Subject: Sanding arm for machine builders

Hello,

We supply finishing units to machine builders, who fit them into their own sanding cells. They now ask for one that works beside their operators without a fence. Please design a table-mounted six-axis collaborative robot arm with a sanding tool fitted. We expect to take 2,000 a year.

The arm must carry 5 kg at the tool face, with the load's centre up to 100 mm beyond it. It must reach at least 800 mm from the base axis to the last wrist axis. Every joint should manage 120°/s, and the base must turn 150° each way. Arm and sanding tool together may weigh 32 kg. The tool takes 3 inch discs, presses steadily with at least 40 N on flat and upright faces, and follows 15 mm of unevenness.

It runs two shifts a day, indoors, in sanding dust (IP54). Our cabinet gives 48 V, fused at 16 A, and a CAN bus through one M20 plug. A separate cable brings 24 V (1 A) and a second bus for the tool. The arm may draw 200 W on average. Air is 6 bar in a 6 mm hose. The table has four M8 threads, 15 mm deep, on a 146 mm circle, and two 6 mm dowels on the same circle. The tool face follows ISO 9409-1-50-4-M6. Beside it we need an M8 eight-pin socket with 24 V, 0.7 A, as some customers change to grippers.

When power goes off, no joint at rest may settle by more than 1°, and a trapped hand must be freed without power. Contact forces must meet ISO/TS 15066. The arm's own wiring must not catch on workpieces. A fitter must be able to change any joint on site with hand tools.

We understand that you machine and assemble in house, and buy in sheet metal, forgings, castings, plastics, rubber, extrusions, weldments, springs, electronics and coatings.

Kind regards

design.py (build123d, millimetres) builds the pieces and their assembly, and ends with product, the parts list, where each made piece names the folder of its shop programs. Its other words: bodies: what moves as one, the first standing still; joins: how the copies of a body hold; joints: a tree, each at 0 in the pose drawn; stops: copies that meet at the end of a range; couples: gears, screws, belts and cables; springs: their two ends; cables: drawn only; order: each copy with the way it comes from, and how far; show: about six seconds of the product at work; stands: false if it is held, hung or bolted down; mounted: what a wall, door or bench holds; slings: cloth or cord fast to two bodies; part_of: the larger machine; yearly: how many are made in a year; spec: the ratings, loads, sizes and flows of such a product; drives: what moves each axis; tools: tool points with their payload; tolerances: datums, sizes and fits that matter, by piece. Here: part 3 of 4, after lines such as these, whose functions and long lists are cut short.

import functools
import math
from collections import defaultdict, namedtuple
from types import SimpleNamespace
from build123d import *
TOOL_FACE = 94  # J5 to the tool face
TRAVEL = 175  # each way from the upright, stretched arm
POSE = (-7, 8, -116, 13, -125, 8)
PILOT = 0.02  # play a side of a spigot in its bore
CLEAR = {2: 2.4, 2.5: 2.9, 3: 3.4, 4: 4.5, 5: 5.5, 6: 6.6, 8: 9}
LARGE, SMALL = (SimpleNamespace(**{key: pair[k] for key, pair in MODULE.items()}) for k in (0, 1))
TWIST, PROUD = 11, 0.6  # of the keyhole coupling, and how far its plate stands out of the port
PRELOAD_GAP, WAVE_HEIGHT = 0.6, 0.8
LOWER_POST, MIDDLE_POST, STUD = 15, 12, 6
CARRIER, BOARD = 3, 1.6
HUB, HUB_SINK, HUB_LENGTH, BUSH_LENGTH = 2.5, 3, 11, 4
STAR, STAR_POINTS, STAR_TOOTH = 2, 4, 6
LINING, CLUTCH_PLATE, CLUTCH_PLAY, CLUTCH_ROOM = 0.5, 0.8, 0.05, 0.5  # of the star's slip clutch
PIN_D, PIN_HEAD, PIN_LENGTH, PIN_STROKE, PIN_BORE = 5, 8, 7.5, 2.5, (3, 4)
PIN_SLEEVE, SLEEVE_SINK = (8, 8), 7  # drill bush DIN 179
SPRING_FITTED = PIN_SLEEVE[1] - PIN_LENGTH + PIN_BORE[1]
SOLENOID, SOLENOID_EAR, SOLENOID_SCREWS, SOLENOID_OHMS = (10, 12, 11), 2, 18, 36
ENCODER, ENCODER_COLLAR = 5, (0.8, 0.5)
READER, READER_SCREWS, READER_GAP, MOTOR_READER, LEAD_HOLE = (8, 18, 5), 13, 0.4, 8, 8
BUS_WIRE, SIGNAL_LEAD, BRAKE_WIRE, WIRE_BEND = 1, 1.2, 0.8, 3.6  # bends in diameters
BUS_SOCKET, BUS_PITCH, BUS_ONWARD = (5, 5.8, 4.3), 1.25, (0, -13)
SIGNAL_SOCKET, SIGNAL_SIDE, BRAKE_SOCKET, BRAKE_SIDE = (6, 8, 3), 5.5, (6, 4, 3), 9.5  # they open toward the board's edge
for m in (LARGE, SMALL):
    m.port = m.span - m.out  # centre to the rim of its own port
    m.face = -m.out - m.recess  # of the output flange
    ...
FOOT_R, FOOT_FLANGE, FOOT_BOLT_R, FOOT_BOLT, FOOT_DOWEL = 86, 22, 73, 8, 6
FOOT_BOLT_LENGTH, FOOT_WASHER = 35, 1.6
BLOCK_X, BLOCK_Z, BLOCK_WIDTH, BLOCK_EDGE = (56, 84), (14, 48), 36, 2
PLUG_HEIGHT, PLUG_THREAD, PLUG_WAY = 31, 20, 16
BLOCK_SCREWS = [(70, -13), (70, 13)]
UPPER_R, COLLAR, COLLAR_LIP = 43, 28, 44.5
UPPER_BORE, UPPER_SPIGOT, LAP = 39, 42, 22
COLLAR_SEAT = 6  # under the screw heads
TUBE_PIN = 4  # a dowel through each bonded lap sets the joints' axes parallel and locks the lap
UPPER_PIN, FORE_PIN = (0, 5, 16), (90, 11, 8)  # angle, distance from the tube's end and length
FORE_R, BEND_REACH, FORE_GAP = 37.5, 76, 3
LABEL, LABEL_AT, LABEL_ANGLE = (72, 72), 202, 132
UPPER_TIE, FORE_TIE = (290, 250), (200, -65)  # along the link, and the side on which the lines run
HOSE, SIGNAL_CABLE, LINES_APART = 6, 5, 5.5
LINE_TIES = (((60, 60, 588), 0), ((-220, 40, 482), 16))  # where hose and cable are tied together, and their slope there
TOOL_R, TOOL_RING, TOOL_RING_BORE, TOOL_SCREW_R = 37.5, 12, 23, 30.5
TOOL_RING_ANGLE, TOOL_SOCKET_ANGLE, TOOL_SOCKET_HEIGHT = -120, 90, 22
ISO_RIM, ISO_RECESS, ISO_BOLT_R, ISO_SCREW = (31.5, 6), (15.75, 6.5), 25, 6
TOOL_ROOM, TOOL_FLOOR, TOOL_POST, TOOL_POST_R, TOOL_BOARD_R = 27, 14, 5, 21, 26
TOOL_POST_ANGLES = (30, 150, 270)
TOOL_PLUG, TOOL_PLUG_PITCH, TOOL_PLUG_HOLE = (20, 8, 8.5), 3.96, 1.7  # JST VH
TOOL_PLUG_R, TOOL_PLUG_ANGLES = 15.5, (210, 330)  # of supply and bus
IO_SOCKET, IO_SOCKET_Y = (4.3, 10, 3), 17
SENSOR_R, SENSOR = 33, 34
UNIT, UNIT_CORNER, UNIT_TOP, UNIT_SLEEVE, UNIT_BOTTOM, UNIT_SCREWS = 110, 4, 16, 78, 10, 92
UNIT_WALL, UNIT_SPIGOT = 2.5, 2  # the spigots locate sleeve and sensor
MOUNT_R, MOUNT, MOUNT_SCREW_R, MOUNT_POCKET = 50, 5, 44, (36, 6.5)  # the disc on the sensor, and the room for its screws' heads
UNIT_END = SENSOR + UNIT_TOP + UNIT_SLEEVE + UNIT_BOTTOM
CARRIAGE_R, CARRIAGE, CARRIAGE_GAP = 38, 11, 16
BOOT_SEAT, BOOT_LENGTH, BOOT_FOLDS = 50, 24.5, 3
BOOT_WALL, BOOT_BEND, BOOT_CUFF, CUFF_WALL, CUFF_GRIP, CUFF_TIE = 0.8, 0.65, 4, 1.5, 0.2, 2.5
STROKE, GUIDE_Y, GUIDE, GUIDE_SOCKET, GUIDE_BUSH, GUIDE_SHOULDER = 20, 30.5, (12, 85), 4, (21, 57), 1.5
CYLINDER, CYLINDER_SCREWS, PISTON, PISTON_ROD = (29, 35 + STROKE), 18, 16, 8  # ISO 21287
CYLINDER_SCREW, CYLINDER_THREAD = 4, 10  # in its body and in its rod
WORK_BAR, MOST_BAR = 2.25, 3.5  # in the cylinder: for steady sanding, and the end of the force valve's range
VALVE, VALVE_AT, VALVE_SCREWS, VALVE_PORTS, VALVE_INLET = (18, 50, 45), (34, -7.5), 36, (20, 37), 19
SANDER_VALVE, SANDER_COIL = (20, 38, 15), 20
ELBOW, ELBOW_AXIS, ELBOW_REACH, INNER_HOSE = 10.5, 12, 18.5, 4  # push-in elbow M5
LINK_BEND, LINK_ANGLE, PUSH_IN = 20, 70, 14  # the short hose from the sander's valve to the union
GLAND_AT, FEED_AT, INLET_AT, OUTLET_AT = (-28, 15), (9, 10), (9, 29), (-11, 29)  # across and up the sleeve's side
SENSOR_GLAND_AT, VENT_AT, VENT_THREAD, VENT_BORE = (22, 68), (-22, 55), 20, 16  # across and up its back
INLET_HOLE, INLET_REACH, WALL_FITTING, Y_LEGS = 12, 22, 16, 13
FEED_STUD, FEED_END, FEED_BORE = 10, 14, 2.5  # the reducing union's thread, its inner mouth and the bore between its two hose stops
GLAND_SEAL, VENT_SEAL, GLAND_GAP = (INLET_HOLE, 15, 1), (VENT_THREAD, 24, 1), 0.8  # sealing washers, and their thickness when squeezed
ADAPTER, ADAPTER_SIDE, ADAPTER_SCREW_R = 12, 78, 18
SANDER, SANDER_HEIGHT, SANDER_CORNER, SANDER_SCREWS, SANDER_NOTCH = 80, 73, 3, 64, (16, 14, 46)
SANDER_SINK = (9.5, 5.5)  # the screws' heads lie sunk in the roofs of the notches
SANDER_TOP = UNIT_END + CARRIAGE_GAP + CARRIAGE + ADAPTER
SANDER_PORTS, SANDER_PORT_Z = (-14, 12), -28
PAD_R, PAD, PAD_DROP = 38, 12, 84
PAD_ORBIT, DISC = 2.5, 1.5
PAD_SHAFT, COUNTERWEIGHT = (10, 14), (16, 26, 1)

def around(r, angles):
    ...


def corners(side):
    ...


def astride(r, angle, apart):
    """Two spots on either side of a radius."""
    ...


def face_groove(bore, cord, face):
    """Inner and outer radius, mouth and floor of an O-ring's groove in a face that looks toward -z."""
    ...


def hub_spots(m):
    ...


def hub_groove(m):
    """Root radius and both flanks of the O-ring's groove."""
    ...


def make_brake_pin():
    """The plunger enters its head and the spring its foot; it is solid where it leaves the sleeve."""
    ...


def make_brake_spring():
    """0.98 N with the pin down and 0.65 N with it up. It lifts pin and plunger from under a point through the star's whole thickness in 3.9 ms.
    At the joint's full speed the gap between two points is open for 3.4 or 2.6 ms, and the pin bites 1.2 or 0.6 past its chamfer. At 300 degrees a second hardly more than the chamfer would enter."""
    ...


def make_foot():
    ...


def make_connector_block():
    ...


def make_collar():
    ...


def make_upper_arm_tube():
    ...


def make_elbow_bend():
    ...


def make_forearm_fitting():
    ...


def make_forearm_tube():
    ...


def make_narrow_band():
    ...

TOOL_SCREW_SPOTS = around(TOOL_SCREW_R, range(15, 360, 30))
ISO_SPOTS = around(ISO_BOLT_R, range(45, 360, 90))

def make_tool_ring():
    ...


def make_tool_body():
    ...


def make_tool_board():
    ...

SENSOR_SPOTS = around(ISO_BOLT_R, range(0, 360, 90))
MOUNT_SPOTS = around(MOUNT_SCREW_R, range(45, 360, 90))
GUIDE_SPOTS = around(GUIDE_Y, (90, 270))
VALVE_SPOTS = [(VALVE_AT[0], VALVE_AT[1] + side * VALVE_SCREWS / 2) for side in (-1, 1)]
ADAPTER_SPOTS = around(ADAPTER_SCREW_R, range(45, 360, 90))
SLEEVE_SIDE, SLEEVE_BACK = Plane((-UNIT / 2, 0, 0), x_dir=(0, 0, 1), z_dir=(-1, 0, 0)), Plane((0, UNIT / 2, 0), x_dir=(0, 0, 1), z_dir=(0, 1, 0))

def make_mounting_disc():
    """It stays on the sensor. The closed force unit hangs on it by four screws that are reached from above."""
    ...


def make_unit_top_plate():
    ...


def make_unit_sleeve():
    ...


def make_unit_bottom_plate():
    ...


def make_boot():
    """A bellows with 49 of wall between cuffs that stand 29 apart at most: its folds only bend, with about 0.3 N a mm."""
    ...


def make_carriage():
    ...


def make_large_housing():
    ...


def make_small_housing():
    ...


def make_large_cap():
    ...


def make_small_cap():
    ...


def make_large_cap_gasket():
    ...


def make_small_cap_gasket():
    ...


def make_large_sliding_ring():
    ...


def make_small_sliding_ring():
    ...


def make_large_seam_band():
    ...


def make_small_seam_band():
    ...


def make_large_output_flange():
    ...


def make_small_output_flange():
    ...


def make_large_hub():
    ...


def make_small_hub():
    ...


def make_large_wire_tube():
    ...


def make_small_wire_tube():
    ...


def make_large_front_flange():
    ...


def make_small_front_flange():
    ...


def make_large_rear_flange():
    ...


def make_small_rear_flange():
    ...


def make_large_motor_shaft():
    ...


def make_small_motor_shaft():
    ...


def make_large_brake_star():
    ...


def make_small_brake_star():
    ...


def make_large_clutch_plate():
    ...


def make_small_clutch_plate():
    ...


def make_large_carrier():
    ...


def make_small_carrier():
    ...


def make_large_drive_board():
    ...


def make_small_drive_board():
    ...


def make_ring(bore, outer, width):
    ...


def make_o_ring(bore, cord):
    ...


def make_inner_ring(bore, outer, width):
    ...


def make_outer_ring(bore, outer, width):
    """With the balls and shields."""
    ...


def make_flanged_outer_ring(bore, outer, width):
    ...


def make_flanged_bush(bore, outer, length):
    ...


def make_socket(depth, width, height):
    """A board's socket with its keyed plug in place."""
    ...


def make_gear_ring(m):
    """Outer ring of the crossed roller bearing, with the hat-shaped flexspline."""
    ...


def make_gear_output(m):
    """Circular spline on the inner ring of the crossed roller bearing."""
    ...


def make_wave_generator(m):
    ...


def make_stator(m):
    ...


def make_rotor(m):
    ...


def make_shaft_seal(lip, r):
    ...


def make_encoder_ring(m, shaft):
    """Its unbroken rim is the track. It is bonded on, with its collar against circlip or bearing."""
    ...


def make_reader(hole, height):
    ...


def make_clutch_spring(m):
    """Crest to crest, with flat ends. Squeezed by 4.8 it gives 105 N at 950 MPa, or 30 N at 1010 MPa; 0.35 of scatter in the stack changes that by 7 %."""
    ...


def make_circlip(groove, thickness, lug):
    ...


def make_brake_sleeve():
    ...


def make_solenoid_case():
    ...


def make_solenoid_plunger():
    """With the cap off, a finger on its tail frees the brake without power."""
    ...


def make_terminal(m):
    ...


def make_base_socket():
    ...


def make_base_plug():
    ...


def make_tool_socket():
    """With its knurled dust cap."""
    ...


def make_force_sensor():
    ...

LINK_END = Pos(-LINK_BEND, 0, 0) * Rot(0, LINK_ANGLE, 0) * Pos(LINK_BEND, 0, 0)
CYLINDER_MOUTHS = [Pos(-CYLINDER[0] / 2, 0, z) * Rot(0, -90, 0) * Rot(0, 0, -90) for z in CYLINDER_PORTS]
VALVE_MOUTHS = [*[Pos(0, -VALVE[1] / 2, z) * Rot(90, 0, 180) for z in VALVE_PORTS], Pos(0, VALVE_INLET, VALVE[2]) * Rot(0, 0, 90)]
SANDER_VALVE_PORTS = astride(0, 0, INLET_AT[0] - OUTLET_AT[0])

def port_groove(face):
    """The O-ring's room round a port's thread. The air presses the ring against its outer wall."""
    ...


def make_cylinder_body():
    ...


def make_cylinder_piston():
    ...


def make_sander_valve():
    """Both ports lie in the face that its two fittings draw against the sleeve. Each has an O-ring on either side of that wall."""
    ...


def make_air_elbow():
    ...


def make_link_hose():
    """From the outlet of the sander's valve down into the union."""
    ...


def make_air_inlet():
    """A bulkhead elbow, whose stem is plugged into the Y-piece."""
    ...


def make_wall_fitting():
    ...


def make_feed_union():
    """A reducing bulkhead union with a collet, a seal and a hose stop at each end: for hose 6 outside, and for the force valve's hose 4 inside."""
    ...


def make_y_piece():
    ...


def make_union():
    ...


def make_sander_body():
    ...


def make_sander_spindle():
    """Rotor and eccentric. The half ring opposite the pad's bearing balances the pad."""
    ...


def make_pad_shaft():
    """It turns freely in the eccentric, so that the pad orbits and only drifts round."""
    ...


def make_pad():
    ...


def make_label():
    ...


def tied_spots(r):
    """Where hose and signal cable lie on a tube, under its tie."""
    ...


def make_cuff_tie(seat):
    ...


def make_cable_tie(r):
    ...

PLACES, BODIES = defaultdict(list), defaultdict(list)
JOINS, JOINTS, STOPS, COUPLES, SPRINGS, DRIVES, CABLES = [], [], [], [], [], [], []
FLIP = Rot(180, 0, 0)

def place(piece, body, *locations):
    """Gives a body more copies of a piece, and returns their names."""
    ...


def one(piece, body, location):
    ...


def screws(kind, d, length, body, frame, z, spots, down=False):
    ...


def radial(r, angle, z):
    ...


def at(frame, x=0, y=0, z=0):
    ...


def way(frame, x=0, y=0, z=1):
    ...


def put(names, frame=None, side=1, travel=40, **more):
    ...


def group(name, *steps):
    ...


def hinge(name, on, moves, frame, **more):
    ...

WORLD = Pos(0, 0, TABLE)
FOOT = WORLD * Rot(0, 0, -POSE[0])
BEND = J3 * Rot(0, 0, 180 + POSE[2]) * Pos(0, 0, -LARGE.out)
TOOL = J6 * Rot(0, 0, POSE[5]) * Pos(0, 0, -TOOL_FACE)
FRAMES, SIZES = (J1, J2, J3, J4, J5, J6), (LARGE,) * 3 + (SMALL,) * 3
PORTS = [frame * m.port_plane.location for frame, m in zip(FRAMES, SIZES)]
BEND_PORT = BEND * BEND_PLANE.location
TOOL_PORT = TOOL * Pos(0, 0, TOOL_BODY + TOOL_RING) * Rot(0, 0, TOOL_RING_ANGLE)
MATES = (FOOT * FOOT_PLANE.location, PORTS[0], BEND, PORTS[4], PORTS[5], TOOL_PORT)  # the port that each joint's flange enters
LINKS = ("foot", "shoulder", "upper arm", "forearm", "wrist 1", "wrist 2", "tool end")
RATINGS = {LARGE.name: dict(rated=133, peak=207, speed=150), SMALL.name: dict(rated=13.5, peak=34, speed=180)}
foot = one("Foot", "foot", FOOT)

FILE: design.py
def joint_module(k):
    """Places the pieces of one joint. J1 and J2 stand on their flanges, so that their housings turn."""
    m, frame, name = SIZES[k], FRAMES[k], f"J{k + 1}"
    case, flange = (LINKS[k + 1], LINKS[k]) if k < 2 else (LINKS[k], LINKS[k + 1])
    out, motor, brake, clutch = MATES[k] * Pos(0, 0, m.out), f"{name} rotor", f"{name} brake", f"{name} clutch"
    own = lambda piece, body, location: one(f"{m.name} {piece}", body, location)
    up = lambda z: frame * Pos(0, 0, z)
    at_pin = lambda z: frame * Rot(0, 0, m.pin_angle) * Pos(m.pin_r, 0, z)
    at_reader = lambda z: frame * Rot(0, 0, m.reader_angle) * Pos(m.reader_r, 0, z)
    posts = lambda length, z: place(f"Post M3x{length}", case, *[frame * Rot(0, 0, a) * Pos(m.post_r, 0, z) for a in m.post_angles])
    shelf, top = m.carrier + CARRIER, m.board + BOARD

    shell, stator, gear = own("housing", case, frame), own("stator", case, frame), own("gear ring", case, frame)
    front, rear, seal = own("front flange", case, frame), own("rear flange", case, frame), own("shaft seal", case, up(m.gear_end))
    shaft, rotor, cam = own("motor shaft", motor, frame), own("rotor", motor, frame), own("wave generator", motor, frame)
    inner_seal = own("inner seal", motor, up(m.back + 3))  # runs on the wire tube, and keeps the gear's grease out of the hollow shaft
    front_bearing = [own("front bearing inner", motor, up(m.front_seat)), own("front bearing outer", case, up(m.front_seat))]
    rear_bearing = [own("rear bearing inner", motor, up(m.rear_seat)), own("rear bearing outer", case, up(m.rear_seat))]
    wave = own("wave washer", case, up(m.rear_seat + m.rear_bearing[2] + PRELOAD_GAP - WAVE_HEIGHT))
    output, plate, hub, tube = (own(piece, flange, out) for piece in ("gear output", "output flange", "hub", "wire tube"))
    hub_seal = own("hub O-ring", flange, out * Pos(0, 0, sum(hub_groove(m)[1:]) / 2))
    output_seal = own("output O-ring", flange, out * Pos(0, 0, sum(face_groove(*m.output_o_ring, m.back)[2:]) / 2))
    gear_seal = own("gear O-ring", case, up(sum(face_groove(*m.gear_o_ring, m.gear_end)[2:]) / 2))
    bushes = place(f"{m.name} wire bush", flange, out * Pos(0, 0, m.face + HUB_SINK) * FLIP, out * Pos(0, 0, m.tube[1]))
    ring, band = own("sliding ring", flange, out), own("seam band", flange, out)
    star, fast, slow = own("brake star", clutch, up(m.star)), own("motor encoder ring", motor, up(m.fast_ring)), own("output encoder ring", flange, up(m.tube[1] - ENCODER))
    clutch_spring, clip = own("clutch spring", motor, up(m.clutch[0] - m.clutch_fitted)), own("circlip", motor, up(m.clutch[1]))
    discs = place(f"{m.name} clutch plate", motor, up(m.clutch[0]), up(m.clutch[1] - CLUTCH_PLATE))
    linings = place(f"{m.name} friction washer", motor, up(m.star - LINING), up(m.star + STAR))
    sleeve, spring, pin = one("Brake sleeve", case, at_pin(m.floor - SLEEVE_SINK)), one("Brake spring", case, at_pin(m.floor - SLEEVE_SINK)), one("Brake pin", brake, at_pin(m.pin_seat))
    solenoid = [one("Solenoid case", case, at_pin(shelf)), one("Solenoid plunger", brake, at_pin(shelf))]
    deck, tail = own("carrier", case, up(m.carrier)), up(m.tube[1] - ENCODER - m.tail_bearing[2])
    tail_bearing = [own("tail bearing inner", flange, tail), own("tail bearing outer", case, tail)]  # centres the carrier and its readers on the wire tube
    readers = [one("Motor encoder reader", case, at_reader(m.carrier - MOTOR_READER)), one("Output encoder reader", case, at_reader(shelf))]
    grommet = one("Lead grommet", case, frame * Rot(0, 0, m.reader_angle) * Pos(m.grommet_r, -SIGNAL_SIDE, shelf))
    board = own("drive board", case, up(m.board))
    above = place(f"{m.name} terminal", case, frame * Pos(*m.feed_at, top), frame * Pos(-m.terminal_x, 0, top))
    above += place("Bus socket", case, frame * Pos(*m.bus_at, top), frame * Pos(*BUS_ONWARD, top) * Rot(0, 0, 90))
    above += [own("motor socket", case, frame * Pos(m.motor_x + m.motor_plug[0] / 2, 0, top))]
    below = [one("Brake socket", case, frame * Rot(0, 0, m.pin_angle) * Pos(m.socket_r, BRAKE_SIDE, m.board) * FLIP)]
    below += place("Encoder socket", case, *[frame * Rot(0, 0, m.reader_angle) * Pos(m.socket_r, y, m.board) * FLIP for y in (-SIGNAL_SIDE, SIGNAL_SIDE)])
    seat, lid = own("cap gasket", case, frame * m.rim_plane.location), own("cap", case, frame)

    JOINS.extend([[stator, shell, "glue"], [rotor, shaft, "glue"], [tube, hub, "press"], [pin, solenoid[1], "glue"], [seal, front, "press"], [inner_seal, cam, "press"], [sleeve, rear, "press"],
                  [front_bearing[0], shaft, "press"], [rear_bearing[0], shaft, "press"], [front_bearing[1], front, "glue"], [bushes[0], hub, "glue"], [bushes[1], tube, "glue"],
                  [tail_bearing[0], tube, "glue"], [tail_bearing[1], deck, "glue"], [fast, shaft, "glue"], [slow, tube, "glue"],
                  [cam, shaft, "glue"],  # flange sealant, which keeps the grease out of the hollow shaft; the screws hold it
                  *[[lining, disc, "glue"] for lining, disc in zip(linings, discs)], [grommet, deck, "glue"], [seat, shell, "glue"], *[[socket, board, "solder"] for socket in above + below]])
    hinge(name, LINKS[k], LINKS[k + 1], frame * FLIP if k == 3 else frame, range=[-TRAVEL - POSE[k], TRAVEL - POSE[k]])
    hinge(motor, case, motor, frame * FLIP if k in (0, 1, 3) else frame)
    hinge(clutch, motor, clutch, up(m.star), holds_by=[linings[0], star])
    # Drawn with power on: the solenoid holds the pin down. Without it the spring lifts the pin between the star's points.
    JOINTS.append({"name": brake, "type": "slide", "on": case, "moves": brake, "at": at(at_pin(m.pin_seat)), "axis": way(frame), "range": [0, PIN_STROKE]})
    STOPS.extend({"joint": brake, "at": end, "between": solenoid[::-1]} for end in (0, PIN_STROKE))
    SPRINGS.append({"copy": spring, "from": [case, at(at_pin(m.floor - SLEEVE_SINK))], "to": [brake, at(at_pin(m.floor - SLEEVE_SINK + SPRING_FITTED))]})
    COUPLES.append({"follows": motor, "drive": name, "ratio": m.ratio, "between": [cam, output], "unit": True})
    DRIVES.append({"joint": name, "by": [stator, rotor], **RATINGS[m.name], "brake": True})

    ahead = lambda names, travel=40: put(names, frame, -1, travel)
    behind = lambda names, travel=40: put(names, frame, 1, travel)
    steps = [
        put(shell), ahead(stator, 90),
        group(f"{name} rear flange", put(rear), behind(sleeve), ahead(wave)), behind(f"@{name} rear flange", 60),
        behind(screws("Socket", 4, 12, case, frame, m.floor, around(m.deck_screw_r, m.deck_angles)), 60),
        group(motor, put(shaft), behind(rotor, 70), ahead(front_bearing), behind(rear_bearing)), ahead(f"@{motor}", 120),
        group(f"{name} front flange", put(front), ahead(seal), ahead(gear_seal)), ahead(f"@{name} front flange", 60),
        ahead([gear, output, cam], 50),
        ahead(screws("Socket", m.screw, m.gear_screw, case, frame, m.gear_end - m.gear_ring, around(m.gear_screw_r, m.gear_angles), True), 60),
        ahead(screws("Socket", m.cam_thread, m.cam_screw, motor, frame, m.cam_seat, around(m.cam_screw_r, range(45, 360, 90)), True), 50),
        ahead(inner_seal), ahead(output_seal), ahead(plate),
        ahead(screws("Socket", m.screw, m.output_screw, flange, out, m.face + m.screw + 0.5, around(m.output_screw_r, m.gear_angles), True)),
        group(f"{name} wire tube", put(hub), behind(hub_seal), behind(tube), ahead(bushes[0])), ahead(f"@{name} wire tube", 140),
        ahead(screws("Socket", 2.5, 8, flange, out, m.face + HUB_SINK, hub_spots(m), True)),
        group(f"{name} front plate", put(discs[0]), behind(linings[0])), group(f"{name} rear plate", put(discs[1]), ahead(linings[1])),
        *map(behind, (clutch_spring, f"@{name} front plate", star, f"@{name} rear plate", clip, fast, spring)), behind(posts(LOWER_POST, m.floor), 50),
        group(f"{name} carrier", put(deck), behind(tail_bearing), behind(grommet), ahead(readers[0]), behind(readers[1]),
              behind(screws("Socket", 2, 12, case, frame, shelf + READER[2], astride(m.reader_r, m.reader_angle, READER_SCREWS)))),
        behind(f"@{name} carrier"), behind(slow), behind(bushes[1]), behind(posts(MIDDLE_POST, shelf)),
        group(brake, put(solenoid), ahead(pin)), behind(f"@{brake}", 50),
        behind(screws("Socket", 2, 5, case, frame, shelf + SOLENOID_EAR, astride(m.pin_r, m.pin_angle, SOLENOID_SCREWS))),
        group(f"{name} drive", put(board), behind(above), ahead(below)), behind(f"@{name} drive"), behind(posts(m.cap_post, top)),
        ahead(ring)]
    # The band waits, stretched round the neighbour's port, until the coupling's screws are tight.
    closing = [put(band, in_place="threaded"), behind(seat, 60), behind(lid, 60), behind(screws("Socket", 3, 8, case, frame, m.cap_seat, around(m.post_r, m.post_angles)))]
    return SimpleNamespace(m=m, frame=frame, case=case, flange=flange, out=out, group=group(name, *steps), closing=closing)


def from_the_side(names, frame, spots, lift, reach=120):
    """Screws that are brought in from the side, each over its hole."""
    return [put(name, path=[[lift * v for v in way(frame)], [reach * v for v in way(frame, *spot, 0)]]) for name, spot in zip(names, spots)]


def collar_screws(port):
    spots = around(LARGE.coupling_r, LARGE.coupling_angles)
    return from_the_side(screws("Socket", 4, 20, "upper arm", port, COLLAR_SEAT, spots), port, spots, 50)


def locate(m, port, body, r=None):
    spot = port * radial(r or m.port_r, m.locator_angle, -m.recess / 2)
    return put(one(f"Socket screw M{m.locator}x8", body, spot), spot, 1, 20)


def stand_screws(m, port, body, plate=PROUD):
    """The coupling screws, which stand ready in a port."""
    return put(screws("Hexagon", m.screw, m.coupling_screw, body, port, plate, around(m.coupling_r, m.coupling_angles)), port)


def couple(name, port, side):
    """Enters the screw heads through the wide holes and twists. side: 1 if the group brings the flange, -1 if it brings the port."""
    return put(f"@{name}", port, side, 30, turn={"at": at(port), "axis": way(port), "angle": -side * TWIST})


MODULES = [joint_module(k) for k in range(6)]
for k in (3, 4, 5):
    MODULES[k].group["steps"].append(stand_screws(SMALL, PORTS[k], LINKS[k], PROUD * (k > 3)))

block = one("Connector block", "foot", FOOT)
JOINS.append([block, foot, "glue"])  # flange sealant; the screws hold it
PLUG = FOOT * radial(BLOCK_X[1], 0, PLUG_HEIGHT)
FOOT_SPOTS = around(FOOT_BOLT_R, range(45, 360, 90))
foot_bolts = screws("Socket", FOOT_BOLT, FOOT_BOLT_LENGTH, "foot", FOOT, FOOT_FLANGE + FOOT_WASHER, FOOT_SPOTS)
collars = place("Collar", "upper arm", PORTS[1], PORTS[2])
upper_tube = one("Upper arm tube", "upper arm", PORTS[1] * Pos(0, 0, COLLAR - LAP))
label = one("Rating label", "upper arm", PORTS[1] * Pos(0, 0, LABEL_AT - LARGE.port) * Rot(0, 0, LABEL_ANGLE))
fittings = place("Forearm fitting", "forearm", BEND_PORT, PORTS[3])
narrow_bands = place("Narrow band", "forearm", BEND_PORT, PORTS[3])
fore_tube = one("Forearm tube", "forearm", BEND_PORT * Pos(0, 0, FORE_GAP))
upper_pins = place("Collar pin", "upper arm", *[port * radial(UPPER_BORE, UPPER_PIN[0], COLLAR - LAP + UPPER_PIN[1]) for port in PORTS[1:3]])
fore_pins = place("Forearm pin", "forearm", *[port * radial(FORE_R - FORE_PIN[2], FORE_PIN[0], FORE_GAP + FORE_PIN[1]) for port in (BEND_PORT, PORTS[3])])
JOINS += [[pin, end, "press"] for pin, end in zip(upper_pins + fore_pins, collars + fittings)]
JOINS += [*[[upper_tube, collar, "glue"] for collar in collars], [label, upper_tube, "glue"], *[[fitting, fore_tube, "glue"] for fitting in fittings]]

on_tool = lambda z, x=0, y=0: TOOL * Pos(x, y, z)
TOOL_BOARD = TOOL_FLOOR + TOOL_POST
TOOL_SOCKET = TOOL * radial(TOOL_R - 0.8, TOOL_SOCKET_ANGLE, TOOL_SOCKET_HEIGHT)
tool_body, tool_board = one("Tool body", "tool end", TOOL), one("Tool board", "tool end", on_tool(TOOL_BOARD))
tool_plugs = [one(piece, "tool end", TOOL * Rot(0, 0, angle) * Pos(TOOL_PLUG_R, 0, TOOL_BOARD + BOARD) * Rot(0, 0, 90)) for piece, angle in zip(("Tool board socket", "Bus socket"), TOOL_PLUG_ANGLES)]
tool_plugs += place("Tool lead socket", "tool end", on_tool(TOOL_BOARD + BOARD, 0, IO_SOCKET_Y) * Rot(0, 0, 90))
JOINS += [[plug, tool_board, "solder"] for plug in tool_plugs]

ARM_ORDER = [
    put(foot), put(block, PLUG), put(screws("Socket", 4, 16, "foot", FOOT, 5, BLOCK_SCREWS, True), FOOT, -1), put(one("Base socket", "foot", PLUG), PLUG),
    put(place("Foot washer", "foot", *[FOOT * Pos(*spot, FOOT_FLANGE) for spot in FOOT_SPOTS]), FOOT), put(foot_bolts, FOOT, 1, 70),
    stand_screws(LARGE, MATES[0], "foot"), MODULES[0].group, couple("J1", MATES[0], 1), locate(LARGE, MATES[0], "foot"),
    stand_screws(LARGE, MATES[1], "shoulder"), MODULES[1].group, couple("J2", MATES[1], 1), locate(LARGE, MATES[1], "shoulder"),
    group("upper arm tube", put(upper_tube), put(collars[0], PORTS[1], -1), put(collars[1], PORTS[2], -1), put(upper_pins, PLACES["Collar pin"][0]),
          put(label, PLACES["Rating label"][0] * radial(0, 45, 0))),
    put("@upper arm tube", PORTS[1]), locate(LARGE, PORTS[1], "upper arm"),
    *collar_screws(PORTS[1]),
    MODULES[2].group, put("@J3", PORTS[2], -1), locate(LARGE, PORTS[2], "upper arm"),
    *collar_screws(PORTS[2]),
    group("bend", put(one("Elbow bend", "forearm", BEND)), stand_screws(LARGE, BEND, "forearm"), stand_screws(SMALL, BEND_PORT, "forearm", 0)),
    couple("bend", BEND, -1), locate(LARGE, BEND, "forearm", LARGE.port_r + 1.1),
    group("forearm tube", put(fittings[0]), put(fore_tube, BEND_PORT), put(fittings[1], BEND_PORT), put(fore_pins, PLACES["Forearm pin"][0])),
    couple("forearm tube", BEND_PORT, 1), locate(SMALL, BEND_PORT, "forearm", FORE_R + 0.45),
    *[step for k in (3, 4, 5) for step in (MODULES[k].group, couple(f"J{k + 1}", PORTS[k], -1), locate(SMALL, PORTS[k], LINKS[k]))],
    group("tool end", put(tool_body), put(one("Tool socket", "tool end", TOOL_SOCKET), TOOL_SOCKET),
          put(place(f"Post M3x{TOOL_POST}", "tool end", *[TOOL * Rot(0, 0, a) * Pos(TOOL_POST_R, 0, TOOL_FLOOR) for a in TOOL_POST_ANGLES]), TOOL),
          group("tool board", put(tool_board), put(tool_plugs, TOOL)), put("@tool board", TOOL),
          put(screws("Button", 3, 5, "tool end", TOOL, TOOL_BOARD + BOARD, around(TOOL_POST_R, TOOL_POST_ANGLES)), TOOL), put(one("Tool ring", "tool end", TOOL_PORT), TOOL),
          put(screws("Countersunk", 2.5, 10, "tool end", TOOL_PORT, -SMALL.recess - 0.2, TOOL_SCREW_SPOTS), TOOL), stand_screws(SMALL, TOOL_PORT, "tool end")),
    couple("tool end", TOOL_PORT, -1), locate(SMALL, TOOL_PORT, "tool end", TOOL_R),
    put(narrow_bands, in_place="threaded"), *[step for module in MODULES for step in module.closing], put(one("Base plug", "foot", PLUG), PLUG)]

UNIT_FLOOR, CARRIAGE_TOP = UNIT_BOTTOM - UNIT_END, -UNIT_END - CARRIAGE_GAP
UNIT_DECK, UNIT_UNDERSIDE = on_tool(UNIT_FLOOR + UNIT_SPIGOT), -UNIT_END - BOOT_CUFF
on_wall = lambda wall, across, up: on_tool(UNIT_FLOOR) * wall.location * Pos(up, across, GLAND_GAP)
GLAND, FEED, INLET, OUTLET = (on_wall(SLEEVE_SIDE, *spot) for spot in (GLAND_AT, FEED_AT, INLET_AT, OUTLET_AT))
SENSOR_GLAND, VENT = (on_wall(SLEEVE_BACK, *spot) for spot in (SENSOR_GLAND_AT, VENT_AT))
UNDER_FITTING, BEHIND_WALL = Pos(0, 0, -(GLAND_GAP + GLAND_SEAL[2]) / 2), Pos(0, 0, -UNIT_WALL - GLAND_GAP)
SHUT_OFF = OUTLET * BEHIND_WALL * Pos(*SANDER_VALVE_PORTS[1])
Y_PIECE = on_tool(UNIT_FLOOR + INLET_AT[1] + 28.5, -UNIT / 2 - GLAND_GAP - INLET_REACH - Y_LEGS / 2, INLET_AT[0])
LINK = OUTLET * Pos(0, 0, WALL_FITTING) * FLIP
UNION = LINK * LINK_END * Pos(0, 0, -16)
ELBOWS = [UNIT_DECK * mouth for mouth in CYLINDER_MOUTHS] + [UNIT_DECK * Pos(*VALVE_AT) * mouth for mouth in VALVE_MOUTHS]
elbows = [put(one("Air elbow", "tool end", spot), spot, 1, 15) for spot in ELBOWS]
link_hose, union = one("Link hose", "tool end", LINK), one("Hose union", "tool end", UNION)
top_plate, unit_sleeve = one("Unit top plate", "tool end", on_tool(-SENSOR)), one("Unit sleeve", "tool end", on_tool(UNIT_FLOOR))
inlet, y_piece = one("Air inlet", "tool end", INLET), one("Y piece", "tool end", Y_PIECE)
glands, feed, outlet = place("Cable gland", "tool end", GLAND, SENSOR_GLAND), one("Feed union", "tool end", FEED), one("Wall fitting", "tool end", OUTLET)
IN_GROOVE = Pos(0, 0, port_groove(0)[3] / 2)
outer_rings, inner_rings = (place("Port O-ring", "tool end", INLET * side * IN_GROOVE, OUTLET * side * IN_GROOVE) for side in (Pos(0, 0, -GLAND_GAP), BEHIND_WALL * FLIP))
SANDER_SPOTS = [on_tool(SANDER_PORT_Z - SANDER_TOP, -SANDER / 2, y) * Rot(0, -90, 0) for y in SANDER_PORTS]
TIES = [port * Pos(0, 0, along - start) * Rot(0, 0, angle) for port, start, (along, angle) in ((PORTS[1], LARGE.port, UPPER_TIE), (BEND_PORT, BEND_REACH, FORE_TIE))]
dowel, sensor = one("Tool dowel", "tool end", on_tool(-5, 0, ISO_BOLT_R)), one("Force sensor", "tool end", TOOL)
bottom_plate, boot = one("Unit bottom plate", "tool end", on_tool(UNIT_FLOOR)), one("Boot", "tool end", on_tool(-UNIT_END))
guide_bushes = place("Guide bush", "tool end", *[on_tool(UNIT_UNDERSIDE + GUIDE_SHOULDER, *spot) for spot in GUIDE_SPOTS])
cylinder = [one("Cylinder body", "tool end", UNIT_DECK), one("Cylinder piston", "carriage", UNIT_DECK)]
carriage = one("Carriage", "carriage", on_tool(CARRIAGE_TOP))
PAD_SEAT = on_tool(-SANDER_TOP - PAD_DROP, PAD_ORBIT / 2)
sander = [one("Sander body", "carriage", on_tool(-SANDER_TOP)), one("Sander spindle", "eccentric", on_tool(-SANDER_TOP)), one("Pad shaft", "pad", PAD_SEAT)]
pad, disc = one("Pad", "pad", PAD_SEAT), one("Sanding disc", "pad", PAD_SEAT * Pos(0, 0, -PAD - DISC))
ties = [one("Upper arm tie", "upper arm", TIES[0]), one("Forearm tie", "forearm", TIES[1])]
boot_tie = one("Boot tie", "tool end", on_tool(UNIT_UNDERSIDE + (BOOT_CUFF - CUFF_TIE) / 2))
carriage_tie = one("Carriage tie", "carriage", on_tool((BOOT_CUFF - CUFF_TIE) / 2 - UNIT_END - BOOT_LENGTH))
JOINS += [[dowel, tool_body, "press"], *[[bush, bottom_plate, "glue"] for bush in guide_bushes], [disc, pad, "glue"], [ties[0], upper_tube, "tie"], [ties[1], fore_tube, "tie"], [boot_tie, boot, "tie"],
          [carriage_tie, boot, "tie"],
          [boot, bottom_plate, "press"],  # stretched on under its tie
          [y_piece, inlet, "press"], [link_hose, outlet, "press"], [union, link_hose, "press"],  # push-in collets
          [unit_sleeve, top_plate, "glue"], [unit_sleeve, bottom_plate, "glue"]]  # flange sealant; the long screws hold them

JOINTS.append({"name": "stroke", "type": "slide", "on": "tool end", "moves": "carriage", "at": at(on_tool(CARRIAGE_TOP)), "axis": way(TOOL, z=-1), "range": [-STROKE / 2, STROKE / 2]})
hinge("spindle", "carriage", "eccentric", on_tool(-SANDER_TOP - PAD_DROP / 2))
hinge("pad bearing", "eccentric", "pad", PAD_SEAT * Pos(0, 0, PAD_SHAFT[1] / 2))
STOPS += [{"joint": "stroke", "at": end * STROKE / 2, "between": cylinder[::-1]} for end in (-1, 1)]
push = lambda bar: round(bar / 10 * math.pi * PISTON ** 2 / 4)
DRIVES += [{"joint": "stroke", "by": cylinder, "rated": push(WORK_BAR), "peak": push(MOST_BAR), "speed": 200}, {"joint": "spindle", "by": sander[:2], "rated": 0.2, "peak": 0.4, "speed": 72000}]

KIT_ORDER = [
    put(dowel, TOOL, -1), put(sensor, TOOL, -1), put(screws("Socket", 6, 16, "tool end", TOOL, -8, ISO_SPOTS, True), TOOL, -1, 50),
    put(one("Mounting disc", "tool end", on_tool(-SENSOR)), TOOL, -1), put(screws("Socket", 6, 12, "tool end", TOOL, -SENSOR - MOUNT, SENSOR_SPOTS, True), TOOL, -1),
    group("force unit", put(bottom_plate), put(guide_bushes, TOOL),
          group("cylinder", put(cylinder), *elbows[:2]), put("@cylinder", TOOL, 1, 70),
          put(screws("Socket", CYLINDER_SCREW, 16, "tool end", TOOL, UNIT_UNDERSIDE + 7, corners(CYLINDER_SCREWS), True), TOOL, -1),
          group("valve", put(one("Valve", "tool end", UNIT_DECK * Pos(*VALVE_AT))), *elbows[2:]), put("@valve", TOOL, 1, 70),
          put(screws("Socket", 4, 16, "tool end", TOOL, UNIT_UNDERSIDE + 7, VALVE_SPOTS, True), TOOL, -1), put(boot, TOOL, -1), put(boot_tie, in_place="tied"),
          group("carriage", put(carriage), put(place("Guide shaft", "carriage", *[on_tool(CARRIAGE_TOP - GUIDE_SOCKET, *spot) for spot in GUIDE_SPOTS]), TOOL),
                put(screws("Countersunk", 5, 16, "carriage", TOOL, CARRIAGE_TOP - CARRIAGE + 0.2, GUIDE_SPOTS, True), TOOL, -1)),
          put(one("Rod spacer", "carriage", on_tool(CARRIAGE_TOP)), TOOL, -1), put("@carriage", TOOL, -1, 100), put(carriage_tie, in_place="tied"),
          put(screws("Socket", CYLINDER_SCREW, 25, "carriage", TOOL, CARRIAGE_TOP - CARRIAGE + 6.5, [(0, 0)], True), TOOL, -1),
          group("sleeve", put(unit_sleeve), put(place("Gland seal", "tool end", *[spot * UNDER_FITTING for spot in (GLAND, FEED)]), GLAND),
                put([glands[0], feed], GLAND), put(place("Lock nut", "tool end", *[spot * BEHIND_WALL * FLIP for spot in (GLAND, FEED)]), GLAND, -1, 15),
                group("sander valve", put(one("Sander valve", "tool end", SHUT_OFF)), put(inner_rings, GLAND)), put("@sander valve", path=[[-3 * v for v in way(GLAND)], [70 * v for v in way(TOOL)]]),
                put(outer_rings, GLAND), put([inlet, outlet], GLAND),
                put([one("Gland seal", "tool end", SENSOR_GLAND * UNDER_FITTING), one("Vent seal", "tool end", VENT * UNDER_FITTING)], VENT), put([glands[1], one("Vent", "tool end", VENT)], VENT),
                put([one("Lock nut", "tool end", SENSOR_GLAND * BEHIND_WALL * FLIP), one("Vent nut", "tool end", VENT * BEHIND_WALL * FLIP)], VENT, -1, 15)),
          put("@sleeve", TOOL, 1, 80), put(top_plate, TOOL), put(screws("Socket", 4, 90, "tool end", TOOL, 5 - UNIT_END, corners(UNIT_SCREWS), True), TOOL, -1, 130)),
    put("@force unit", TOOL, -1), *from_the_side(screws("Countersunk", 4, 12, "tool end", TOOL, -SENSOR - 0.2, MOUNT_SPOTS), TOOL, MOUNT_SPOTS, 20, 60),
    put(one("Sander adapter", "carriage", on_tool(ADAPTER - SANDER_TOP)), TOOL, -1), put(screws("Socket", 5, 16, "carriage", TOOL, 5.5 - SANDER_TOP, ADAPTER_SPOTS, True), TOOL, -1),
    put(sander, TOOL, -1), *from_the_side(screws("Socket", 5, 20, "carriage", TOOL, SANDER_SINK[1] - SANDER_TOP - SANDER_NOTCH[1], corners(SANDER_SCREWS), True), TOOL, corners(SANDER_SCREWS), -30),
    put([one("Silencer", "carriage", SANDER_SPOTS[0]), one("Sander inlet", "carriage", SANDER_SPOTS[1])], SANDER_SPOTS[0]), put(pad, TOOL, -1), put(disc, TOOL, -1),
    put(y_piece, TOOL), put(link_hose, OUTLET, 1, 20), put(union, UNION, -1, 20), put(ties[0], in_place="tied"), put(ties[1], in_place="tied"),
    put(place("Line tie", "forearm", *[WORLD * Pos(*spot) * Rot(0, -slope, 0) for spot, slope in LINE_TIES]), in_place="tied")]


# ---- Wires and hoses

AHEAD, BACK, LEFT, RIGHT, RISE, FALL = (1, 0, 0), (-1, 0, 0), (0, 1, 0), (0, -1, 0), (0, 0, 1), (0, 0, -1)
COLOURS = ("red plastic", "black plastic", "blue plastic", "white plastic")


def run(body, frame, *points):
    return [[body, at(frame, *spot), way(frame, *heading)] for spot, heading in points]


def reverse(points):
    return [[body, spot, [-v for v in heading]] for body, spot, heading in points[::-1]]


def cable(d, finish, *runs):
    CABLES.append({"d": d, "finish": finish, "through": [point for points in runs for point in points]})


def lane(m, w):
    """Where wire w lies in a wire tube."""
    return ((-0.6, 0.55 * m.wire), (-0.6, -0.55 * m.wire), (0.5 * m.wire + 0.2, 0.65), (0.5 * m.wire + 0.2, -0.65))[w]


def through_tube(k, w):
    """From the board's inner terminal or socket out through the output flange."""
    j, m = MODULES[k], SIZES[k]
    (x, y), top, side = lane(m, w), m.board + BOARD, 0.5 - w % 2
    if w < 2:
        bend, z = WIRE_BEND * m.wire, top + 0.35 * m.terminal[2]
        start = [((m.terminal[0] / 2 - m.terminal_x, side * m.terminal_pitch, z), AHEAD), ((x - bend, side * m.terminal_pitch, z), AHEAD)]
    else:
        bend, z = WIRE_BEND * BUS_WIRE + 1, top + BUS_SOCKET[2] / 2
        start = [((side * BUS_PITCH, BUS_ONWARD[1] + BUS_SOCKET[0] / 2, z), LEFT), ((side * BUS_PITCH, y - bend, z), LEFT)]
    return run(j.case, j.frame, *start, ((x, y, z - bend), FALL), ((x, y, m.carrier), FALL)) + run(j.flange, j.out, ((x, y, m.face + HUB_SINK + 4), FALL))


def through_port(k, w):
    """From the middle of the port through its wire way to the board's outer terminal or socket."""
    j, m = MODULES[k], SIZES[k]
    top, outer, side, y = m.board + BOARD, m.r + m.wire / 2 + 1, 0.5 - w % 2, m.wire * (-0.4, -1.5, 1.4, 2)[w]
    if w < 2:
        bend, z, end = WIRE_BEND * m.wire, top + 0.35 * m.terminal[2], (m.feed_at[0] + m.terminal[0] / 2, m.feed_at[1] + side * m.terminal_pitch)
    else:
        bend, z, end = WIRE_BEND * BUS_WIRE, top + BUS_SOCKET[2] / 2, (m.bus_at[0] + BUS_SOCKET[0] / 2, m.bus_at[1] - side * BUS_PITCH)
    window, drift = (m.r - m.wall / 2, y, (m.deck + m.port_rings[2]) / 2 + 0.5), (end[1] - y) / m.top
    return run(j.case, j.frame, *[((outer + 0.5, y, 13), RISE)] * (m is LARGE), ((outer, y, m.deck - 1), (-0.2, 0, 1)), (window, (-0.6, drift, 1)),
               ((m.riser, end[1], z - bend), RISE), ((m.riser - bend, end[1], z), BACK), ((*end, z), BACK))


def to_tool_board(w):
    """From the last wire tube to its plug, in a loop that lets the tool end be held aside."""
    (depth, _, height), pitch = (TOOL_PLUG, TOOL_PLUG_PITCH) if w < 2 else (BUS_SOCKET, BUS_PITCH)
    out, z, mouth = (0.5 - w % 2) * pitch, TOOL_BOARD + BOARD + height / 2, TOOL_FACE + SMALL.face + HUB_SINK
    loop = [((-4 - out / 2, 9, mouth - 8), (-0.2, 1, -0.2)), ((5, 19 + out / 1.5, z + 3), (1, 0, -0.2)), ((TOOL_PLUG_R + out, depth / 2, z), RIGHT)]
    return run("tool end", TOOL, ((*lane(SMALL, w), mouth + 2), FALL)) + run("tool end", TOOL * Rot(0, 0, TOOL_PLUG_ANGLES[w // 2]), *loop)


def into_port(k, w, m):
    return run(MODULES[k].case, PORTS[k], ((*lane(m, w), 20), FALL), ((*lane(m, w), 4), FALL))


for w, colour in enumerate(COLOURS):
    thick, thin = (LARGE.wire, SMALL.wire) if w < 2 else (BUS_WIRE, BUS_WIRE)
    pin_y, pin_z = corners(5)[w]
    cable(thick, colour, run("foot", FOOT, ((BLOCK_X[1] - 8, pin_y, PLUG_HEIGHT + pin_z), BACK), ((22, pin_y, PLUG_HEIGHT + pin_z), BACK)), reverse(through_tube(0, w)))
    cable(thick, colour, through_tube(1, w), through_port(0, w))
    cable(thick, colour, reverse(into_port(1, w, LARGE) + through_port(1, w)), into_port(2, w, LARGE), through_port(2, w))
    cable(thin, colour, through_tube(2, w), run("forearm", BEND, ((*lane(LARGE, w), -12), FALL)), run("forearm", BEND_PORT, ((*lane(SMALL, w), -25), RISE)), into_port(3, w, SMALL), through_port(3, w))
    for k in (3, 4):
        cable(thin, colour, through_tube(k, w), through_port(k + 1, w))
    cable(thin, colour, through_tube(5, w)[:-1], to_tool_board(w))


def slack_bow(m, y):
    """A lead's half turn into its socket under the board's edge, which leaves it the slack to be unplugged."""
    bend, mouth, z = WIRE_BEND * SIGNAL_LEAD, m.socket_r + SIGNAL_SOCKET[0] / 2, m.board - SIGNAL_SOCKET[2] / 2
    return [((mouth, y, z - 2 * bend), AHEAD), ((mouth + bend, y, z - bend), RISE), ((mouth, y, z), BACK)]


for j, m in zip(MODULES, SIZES):
    bend, z = WIRE_BEND * m.phase_wire, m.board + BOARD + m.motor_plug[2] / 2
    for y in (-m.motor_pins[0], 0, m.motor_pins[0]):  # the motor's phases
        cable(m.phase_wire, "black plastic", run(j.case, j.frame, ((m.lead_r, y, m.stack[1] + m.winding), RISE), ((m.lead_r, y, m.floor), RISE), ((m.riser, y, z - bend), RISE),
                                                 ((m.motor_x + m.motor_plug[0], y, z), BACK)))
    z, reader, sensing = m.board - SIGNAL_SOCKET[2] / 2 - 2 * WIRE_BEND * SIGNAL_LEAD, m.reader_r + READER[0] / 2, j.frame * Rot(0, 0, m.reader_angle)
    for side in (-0.5, 0.5):
        cable(BRAKE_WIRE, "yellow plastic", run(j.case, j.frame * Rot(0, 0, m.pin_angle), ((m.pin_r + SOLENOID[0] / 2, SOLENOID[1] / 3 + side, z), AHEAD), *slack_bow(m, BRAKE_SIDE + side)[1:]))
    cable(SIGNAL_LEAD, "grey plastic", run(j.case, sensing, ((reader, -SIGNAL_SIDE, m.carrier - 2), AHEAD), ((m.grommet_r - 1.5, -SIGNAL_SIDE, m.carrier), (1, 0, 1)), *slack_bow(m, -SIGNAL_SIDE)[1:]))
    cable(SIGNAL_LEAD, "grey plastic", run(j.case, sensing, ((reader, SIGNAL_SIDE, z), AHEAD), *slack_bow(m, SIGNAL_SIDE)))

cable(10, "black rubber", run("foot", FOOT, ((BLOCK_X[1] + 60, 0, PLUG_HEIGHT), AHEAD), ((245, 20, 8), (1, 0.3, -0.1))))
cable(2, "grey plastic", run("tool end", TOOL, *[((0, y, TOOL_BOARD + BOARD + IO_SOCKET[2] / 2), (0, 1, 0)) for y in (IO_SOCKET_Y + IO_SOCKET[0] / 2, TOOL_R - 9.8)]))


def along_arm(n):
    """The air hose (0) or the signal cable (1), from tie to tie over the elbow, and round the back of the wrist."""
    beside, above = WORLD * Pos(0, -LINES_APART * n, 0), WORLD * Pos(-LINES_APART * n, 0, LINES_APART * n / 2)
    tied = [run("forearm", tie, ((0, -LINES_APART * n, 0), BACK)) for tie in PLACES["Line tie"]]
    return (run("upper arm", TIES[0], *[((*tied_spots(UPPER_R)[n], z), RISE) for z in (-5, 3)]) + run("upper arm", beside, ((104, 116, 440), (0.4, -0.2, 1)))
            + run("forearm", beside, ((120, 88, 528), (0, -0.3, 1))) + tied[0] + run("forearm", beside, ((-13, 44, 560), (-1, -0.1, -0.6)))
            + run("forearm", TIES[1], *[((*tied_spots(FORE_R)[n], z), RISE) for z in (-8, 8)]) + tied[1]
            + run("wrist 1", above, ((-284, 105, 457), (-0.5, 1, -0.2)), ((-320, 170, 425), (-1, 0.5, -1))) + run("wrist 2", above, ((-400, 170, 352), (-1, -0.5, -0.6))))


cable(HOSE, "#b9b6aa plastic", run("foot", WORLD, ((80, -56, 4), (-0.1, 0.3, 1)), ((68, -18, 105), (-0.1, 0.45, 1))), run("upper arm", WORLD, ((58, 50, 225), (0, 0.55, 1)), ((69, 106, 328), (0.15, 0.4, 1))),
      along_arm(0), run("tool end", TOOL, ((-64, 30, 26), (-0.6, -0.7, -1))), run("tool end", Y_PIECE, ((0, 0, 28), FALL), ((0, 0, 6), FALL)))
cable(SIGNAL_CABLE, "black rubber", run("foot", WORLD, ((86, -56, 4), (0.6, 0.5, 1)), ((126, -10, 93), (0.1, 0.55, 1))), run("upper arm", WORLD, ((118, 60, 211), (-0.25, 0.55, 1)), ((90, 102, 314), (-0.2, 0.3, 1))),
      along_arm(1), run("tool end", TOOL, ((-74, 32, 30), (-1, -0.8, -1)), ((-117, -20, -74), (0, -0.3, -1))), run("tool end", GLAND, ((0, 0, 26), FALL), ((0, 0, -8), FALL)),
      run("tool end", UNIT_DECK, ((-20, -28, 41), RISE), ((8, -18, 68), (1, 0.1, 0)), ((36, -20, VALVE[2]), FALL)))
# The leads of force sensor, stroke sensor and sander valve end on the force valve's controller
cable(SIGNAL_CABLE, "black rubber", run("tool end", TOOL, ((0, SENSOR_R, -12), LEFT), ((0, 75, -12), LEFT), ((12, 104, -36), (0.4, 0, -1))), run("tool end", SENSOR_GLAND, ((0, 0, 24), FALL), ((0, 0, -8), FALL)),
      run("tool end", UNIT_DECK, ((29, 14, 68), (0.3, -1, 0)), ((37, -9, VALVE[2]), FALL)))
cable(2, "grey plastic", run("tool end", UNIT_DECK, ((CYLINDER[0] / 2 - 2, -5, CYLINDER[1]), RISE), *[((29, -11, z), FALL) for z in (CYLINDER[1], VALVE[2])]))
cable(2, "grey plastic", run("tool end", SHUT_OFF, ((SANDER_VALVE[0] / 2 - 1, (SANDER_VALVE[1] + SANDER_COIL) / 2, -SANDER_VALVE[2] / 2), AHEAD)),
      run("tool end", UNIT_DECK, ((-16, 10, 63), (1, -0.6, 0)), ((14, -1, 63), AHEAD), ((29, -1, VALVE[2]), FALL)))
cable(HOSE, "black plastic", run("tool end", Y_PIECE, *[((-Y_LEGS / 2, 0, z), FALL) for z in (PUSH_IN - 18, -28)]), run("tool end", FEED, *[((0, 0, z), FALL) for z in (WALL_FITTING, WALL_FITTING - PUSH_IN)]))
cable(HOSE, "black plastic", run("tool end", UNION, ((0, 0, -1), FALL), ((0, 0, -16), FALL)), run("carriage", SANDER_SPOTS[1], ((24, -5, 58), (-1, 0.3, -0.6)), ((0, 0, 16), FALL), ((0, 0, 4), FALL)))
in_elbow = [run("tool end", spot, ((ELBOW_REACH, 0, ELBOW_AXIS), BACK), ((ELBOW_REACH - PUSH_IN, 0, ELBOW_AXIS), BACK)) for spot in ELBOWS]
cable(INNER_HOSE, "blue plastic", run("tool end", FEED, ((0, 0, PUSH_IN - FEED_END), FALL), ((0, 0, -FEED_END), FALL)),
      run("tool end", UNIT_DECK, ((-24, 26, 10), (0.15, 1, 0.2)), ((-19, 44.5, 32), (0.3, 0, 1)), ((18, 45, VALVE[2] + ELBOW_AXIS), AHEAD)), in_elbow[4])
for k in (0, 1):  # from the valve to each end of the cylinder
    cable(INNER_HOSE, "blue plastic", reverse(in_elbow[2 + k]), run("tool end", ELBOWS[2 + k], ((40, 0, ELBOW_AXIS), AHEAD)), in_elbow[k])


def copies(name, piece):
    return [location * piece for location in PLACES[name]]


if __name__ == "__main__":
    assembly = Compound(children=[
        *copies("Foot", make_foot()),  # Foot
        *copies("Large housing", make_large_housing()),  # Large housing
        *copies("Large stator", make_stator(LARGE)),  # Large stator
        *copies("Large gear ring", make_gear_ring(LARGE)),  # Large gear ring
        *copies("Large front flange", make_large_front_flange()),  # Large front flange
        *copies("Large rear flange", make_large_rear_flange()),  # Large rear flange
        *copies("Large shaft seal", make_shaft_seal(LARGE.front_bearing[0] / 2, LARGE.seal_r)),  # Large shaft seal
        *copies("Large inner seal", make_shaft_seal(LARGE.tube_r - PILOT, LARGE.inner_seal_r)),  # Large inner seal
        *copies("Large hub O-ring", make_o_ring(*LARGE.hub_o_ring)),  # Large hub O-ring
        *copies("Large output O-ring", make_o_ring(*LARGE.output_o_ring)),  # Large output O-ring
        *copies("Large gear O-ring", make_o_ring(*LARGE.gear_o_ring)),  # Large gear O-ring
        *copies("Large motor shaft", make_large_motor_shaft()),  # Large motor shaft
        *copies("Large rotor", make_rotor(LARGE)),  # Large rotor
        *copies("Large wave generator", make_wave_generator(LARGE)),  # Large wave generator
        *copies("Large front bearing inner", make_inner_ring(*LARGE.front_bearing)),  # Large front bearing inner
        *copies("Large front bearing outer", make_outer_ring(*LARGE.front_bearing)),  # Large front bearing outer
        *copies("Large rear bearing inner", make_inner_ring(*LARGE.rear_bearing)),  # Large rear bearing inner
        *copies("Large rear bearing outer", make_outer_ring(*LARGE.rear_bearing)),  # Large rear bearing outer
        *copies("Large wave washer", make_ring(LARGE.rear_bearing[1] - 4.5, LARGE.rear_bearing[1] - 0.4, WAVE_HEIGHT)),  # Large wave washer
        *copies("Large gear output", make_gear_output(LARGE)),  # Large gear output
        *copies("Large output flange", make_large_output_flange()),  # Large output flange
        *copies("Large hub", make_large_hub()),  # Large hub
        *copies("Large wire tube", make_large_wire_tube()),  # Large wire tube
        *copies("Large wire bush", make_flanged_bush(2 * LARGE.tube_bore - 1.6, 2 * LARGE.tube_bore - 0.2, BUSH_LENGTH - 0.2)),  # Large wire bush
        *copies("Large sliding ring", make_large_sliding_ring()),  # Large sliding ring
        *copies("Large seam band", make_large_seam_band()),  # Large seam band
        *copies("Large brake star", make_large_brake_star()),  # Large brake star
        *copies("Large motor encoder ring", make_encoder_ring(LARGE, LARGE.tail_r)),  # Large motor encoder ring
        *copies("Large output encoder ring", make_encoder_ring(LARGE, LARGE.tube_r)),  # Large output encoder ring
        *copies("Large clutch spring", make_clutch_spring(LARGE)),  # Large clutch spring
        *copies("Large clutch plate", make_large_clutch_plate()),  # Large clutch plate
        *copies("Large friction washer", make_ring(2 * LARGE.lining_bore, 2 * LARGE.encoder_r, LINING)),  # Large friction washer
        *copies("Large circlip", make_circlip(*LARGE.circlip)),  # Large circlip
        *copies("Brake sleeve", make_brake_sleeve()),  # Brake sleeve
        *copies("Brake spring", make_brake_spring()),  # Brake spring
        *copies("Brake pin", make_brake_pin()),  # Brake pin
        *copies("Solenoid case", make_solenoid_case()),  # Solenoid case
        *copies("Solenoid plunger", make_solenoid_plunger()),  # Solenoid plunger
        *copies("Large carrier", make_large_carrier()),  # Large carrier
        *copies("Large tail bearing inner", make_inner_ring(*LARGE.tail_bearing)),  # Large tail bearing inner
        *copies("Large tail bearing outer", make_flanged_outer_ring(*LARGE.tail_bearing)),  # Large tail bearing outer
        *copies("Motor encoder reader", make_reader(2, MOTOR_READER)),  # Motor encoder reader
        *copies("Output encoder reader", make_reader(CLEAR[2], READER[2])),  # Output encoder reader
        *copies("Lead grommet", make_flanged_bush(LEAD_HOLE - 1.8, LEAD_HOLE - 0.2, CARRIER)),  # Lead grommet
        *copies("Large drive board", make_large_drive_board()),  # Large drive board
        *copies("Large terminal", make_terminal(LARGE)),  # Large terminal
        *copies("Bus socket", make_socket(*BUS_SOCKET)),  # Bus socket
        *copies("Large motor socket", make_socket(*LARGE.motor_plug)),  # Large motor socket
        *copies("Brake socket", make_socket(*BRAKE_SOCKET)),  # Brake socket
        *copies("Encoder socket", make_socket(*SIGNAL_SOCKET)),  # Encoder socket
        *copies("Large cap gasket", make_large_cap_gasket()),  # Large cap gasket
        *copies("Large cap", make_large_cap()),  # Large cap
        *copies("Small housing", make_small_housing()),  # Small housing
        *copies("Small stator", make_stator(SMALL)),  # Small stator
        *copies("Small gear ring", make_gear_ring(SMALL)),  # Small gear ring
        *copies("Small front flange", make_small_front_flange()),  # Small front flange
        *copies("Small rear flange", make_small_rear_flange()),  # Small rear flange
        *copies("Small shaft seal", make_shaft_seal(SMALL.front_bearing[0] / 2, SMALL.seal_r)),  # Small shaft seal
        *copies("Small inner seal", make_shaft_seal(SMALL.tube_r - PILOT, SMALL.inner_seal_r)),  # Small inner seal
        *copies("Small hub O-ring", make_o_ring(*SMALL.hub_o_ring)),  # Small hub O-ring
        *copies("Small output O-ring", make_o_ring(*SMALL.output_o_ring)),  # Small output O-ring
        *copies("Small gear O-ring", make_o_ring(*SMALL.gear_o_ring)),  # Small gear O-ring
        *copies("Small motor shaft", make_small_motor_shaft()),  # Small motor shaft
        *copies("Small rotor", make_rotor(SMALL)),  # Small rotor
        *copies("Small wave generator", make_wave_generator(SMALL)),  # Small wave generator
        *copies("Small front bearing inner", make_inner_ring(*SMALL.front_bearing)),  # Small front bearing inner
        *copies("Small front bearing outer", make_outer_ring(*SMALL.front_bearing)),  # Small front bearing outer
        *copies("Small rear bearing inner", make_inner_ring(*SMALL.rear_bearing)),  # Small rear bearing inner
        *copies("Small rear bearing outer", make_outer_ring(*SMALL.rear_bearing)),  # Small rear bearing outer
        *copies("Small wave washer", make_ring(SMALL.rear_bearing[1] - 4.5, SMALL.rear_bearing[1] - 0.4, WAVE_HEIGHT)),  # Small wave washer
        *copies("Small gear output", make_gear_output(SMALL)),  # Small gear output
        *copies("Small output flange", make_small_output_flange()),  # Small output flange
        *copies("Small hub", make_small_hub()),  # Small hub
        *copies("Small wire tube", make_small_wire_tube()),  # Small wire tube
        *copies("Small wire bush", make_flanged_bush(2 * SMALL.tube_bore - 1.6, 2 * SMALL.tube_bore - 0.2, BUSH_LENGTH - 0.2)),  # Small wire bush
        *copies("Small sliding ring", make_small_sliding_ring()),  # Small sliding ring
        *copies("Small seam band", make_small_seam_band()),  # Small seam band
        *copies("Small brake star", make_small_brake_star()),  # Small brake star
        *copies("Small motor encoder ring", make_encoder_ring(SMALL, SMALL.tail_r)),  # Small motor encoder ring
        *copies("Small output encoder ring", make_encoder_ring(SMALL, SMALL.tube_r)),  # Small output encoder ring
        *copies("Small clutch spring", make_clutch_spring(SMALL)),  # Small clutch spring
        *copies("Small clutch plate", make_small_clutch_plate()),  # Small clutch plate
        *copies("Small friction washer", make_ring(2 * SMALL.lining_bore, 2 * SMALL.encoder_r, LINING)),  # Small friction washer
        *copies("Small circlip", make_circlip(*SMALL.circlip)),  # Small circlip
        *copies("Small carrier", make_small_carrier()),  # Small carrier
        *copies("Small tail bearing inner", make_inner_ring(*SMALL.tail_bearing)),  # Small tail bearing inner
        *copies("Small tail bearing outer", make_flanged_outer_ring(*SMALL.tail_bearing)),  # Small tail bearing outer
        *copies("Small drive board", make_small_drive_board()),  # Small drive board
        *copies("Small terminal", make_terminal(SMALL)),  # Small terminal
        *copies("Small motor socket", make_socket(*SMALL.motor_plug)),  # Small motor socket
        *copies("Small cap gasket", make_small_cap_gasket()),  # Small cap gasket
        *copies("Small cap", make_small_cap()),  # Small cap
        *copies("Connector block", make_connector_block()),  # Connector block
        *copies("Collar", make_collar()),  # Collar
        *copies("Upper arm tube", make_upper_arm_tube()),  # Upper arm tube
        *copies("Rating label", make_label()),  # Rating label
        *copies("Forearm fitting", make_forearm_fitting()),  # Forearm fitting
        *copies("Narrow band", make_narrow_band()),  # Narrow band
        *copies("Forearm tube", make_forearm_tube()),  # Forearm tube
        *copies("Collar pin", make_ring(0, TUBE_PIN, UPPER_PIN[2])),  # Collar pin
        *copies("Forearm pin", make_ring(0, TUBE_PIN, FORE_PIN[2])),  # Forearm pin
        *copies("Tool body", make_tool_body()),  # Tool body
        *copies("Tool board", make_tool_board()),  # Tool board
        *copies("Tool board socket", make_socket(*TOOL_PLUG)),  # Tool board socket
        *copies("Tool lead socket", make_socket(*IO_SOCKET)),  # Tool lead socket
        *copies("Base socket", make_base_socket()),  # Base socket
        *copies("Foot washer", make_ring(8.4, 16, 1.6)),  # Foot washer
        *copies("Elbow bend", make_elbow_bend()),  # Elbow bend
        *copies("Tool socket", make_tool_socket()),  # Tool socket
        *copies("Tool ring", make_tool_ring()),  # Tool ring
        *copies("Base plug", make_base_plug()),  # Base plug
        *copies("Air elbow", make_air_elbow()),  # Air elbow
        *copies("Link hose", make_link_hose()),  # Link hose
        *copies("Hose union", make_union()),  # Hose union
        *copies("Unit top plate", make_unit_top_plate()),  # Unit top plate
        *copies("Unit sleeve", make_unit_sleeve()),  # Unit sleeve
        *copies("Air inlet", make_air_inlet()),  # Air inlet
        *copies("Y piece", make_y_piece()),  # Y piece
        *copies("Tool dowel", make_ring(0, ISO_SCREW, 12)),  # Tool dowel
        *copies("Force sensor", make_force_sensor()),  # Force sensor
        *copies("Unit bottom plate", make_unit_bottom_plate()),  # Unit bottom plate
        *copies("Boot", make_boot()),  # Boot
        *copies("Guide bush", make_ring(GUIDE[0] + 0.04, GUIDE_BUSH[0] - 0.02, GUIDE_BUSH[1])),  # Guide bush
        *copies("Cylinder body", make_cylinder_body()),  # Cylinder body
        *copies("Cylinder piston", make_cylinder_piston()),  # Cylinder piston
        *copies("Carriage", make_carriage()),  # Carriage
        *copies("Sander body", make_sander_body()),  # Sander body
        *copies("Sander spindle", make_sander_spindle()),  # Sander spindle
        *copies("Pad shaft", make_pad_shaft()),  # Pad shaft
        *copies("Pad", make_pad()),  # Pad
        *copies("Sanding disc", make_ring(0, 2 * PAD_R, DISC)),  # Sanding disc
        *copies("Upper arm tie", make_cable_tie(UPPER_R)),  # Upper arm tie
        *copies("Forearm tie", make_cable_tie(FORE_R)),  # Forearm tie
        *copies("Boot tie", make_cuff_tie(BOOT_SEAT)),  # Boot tie
        *copies("Carriage tie", make_cuff_tie(CARRIAGE_R)),  # Carriage tie
        *copies("Mounting disc", make_mounting_disc()),  # Mounting disc
        *copies("Sander valve", make_sander_valve()),  # Sander valve
        *copies("Wall fitting", make_wall_fitting()),  # Wall fitting
        *copies("Feed union", make_feed_union()),  # Feed union
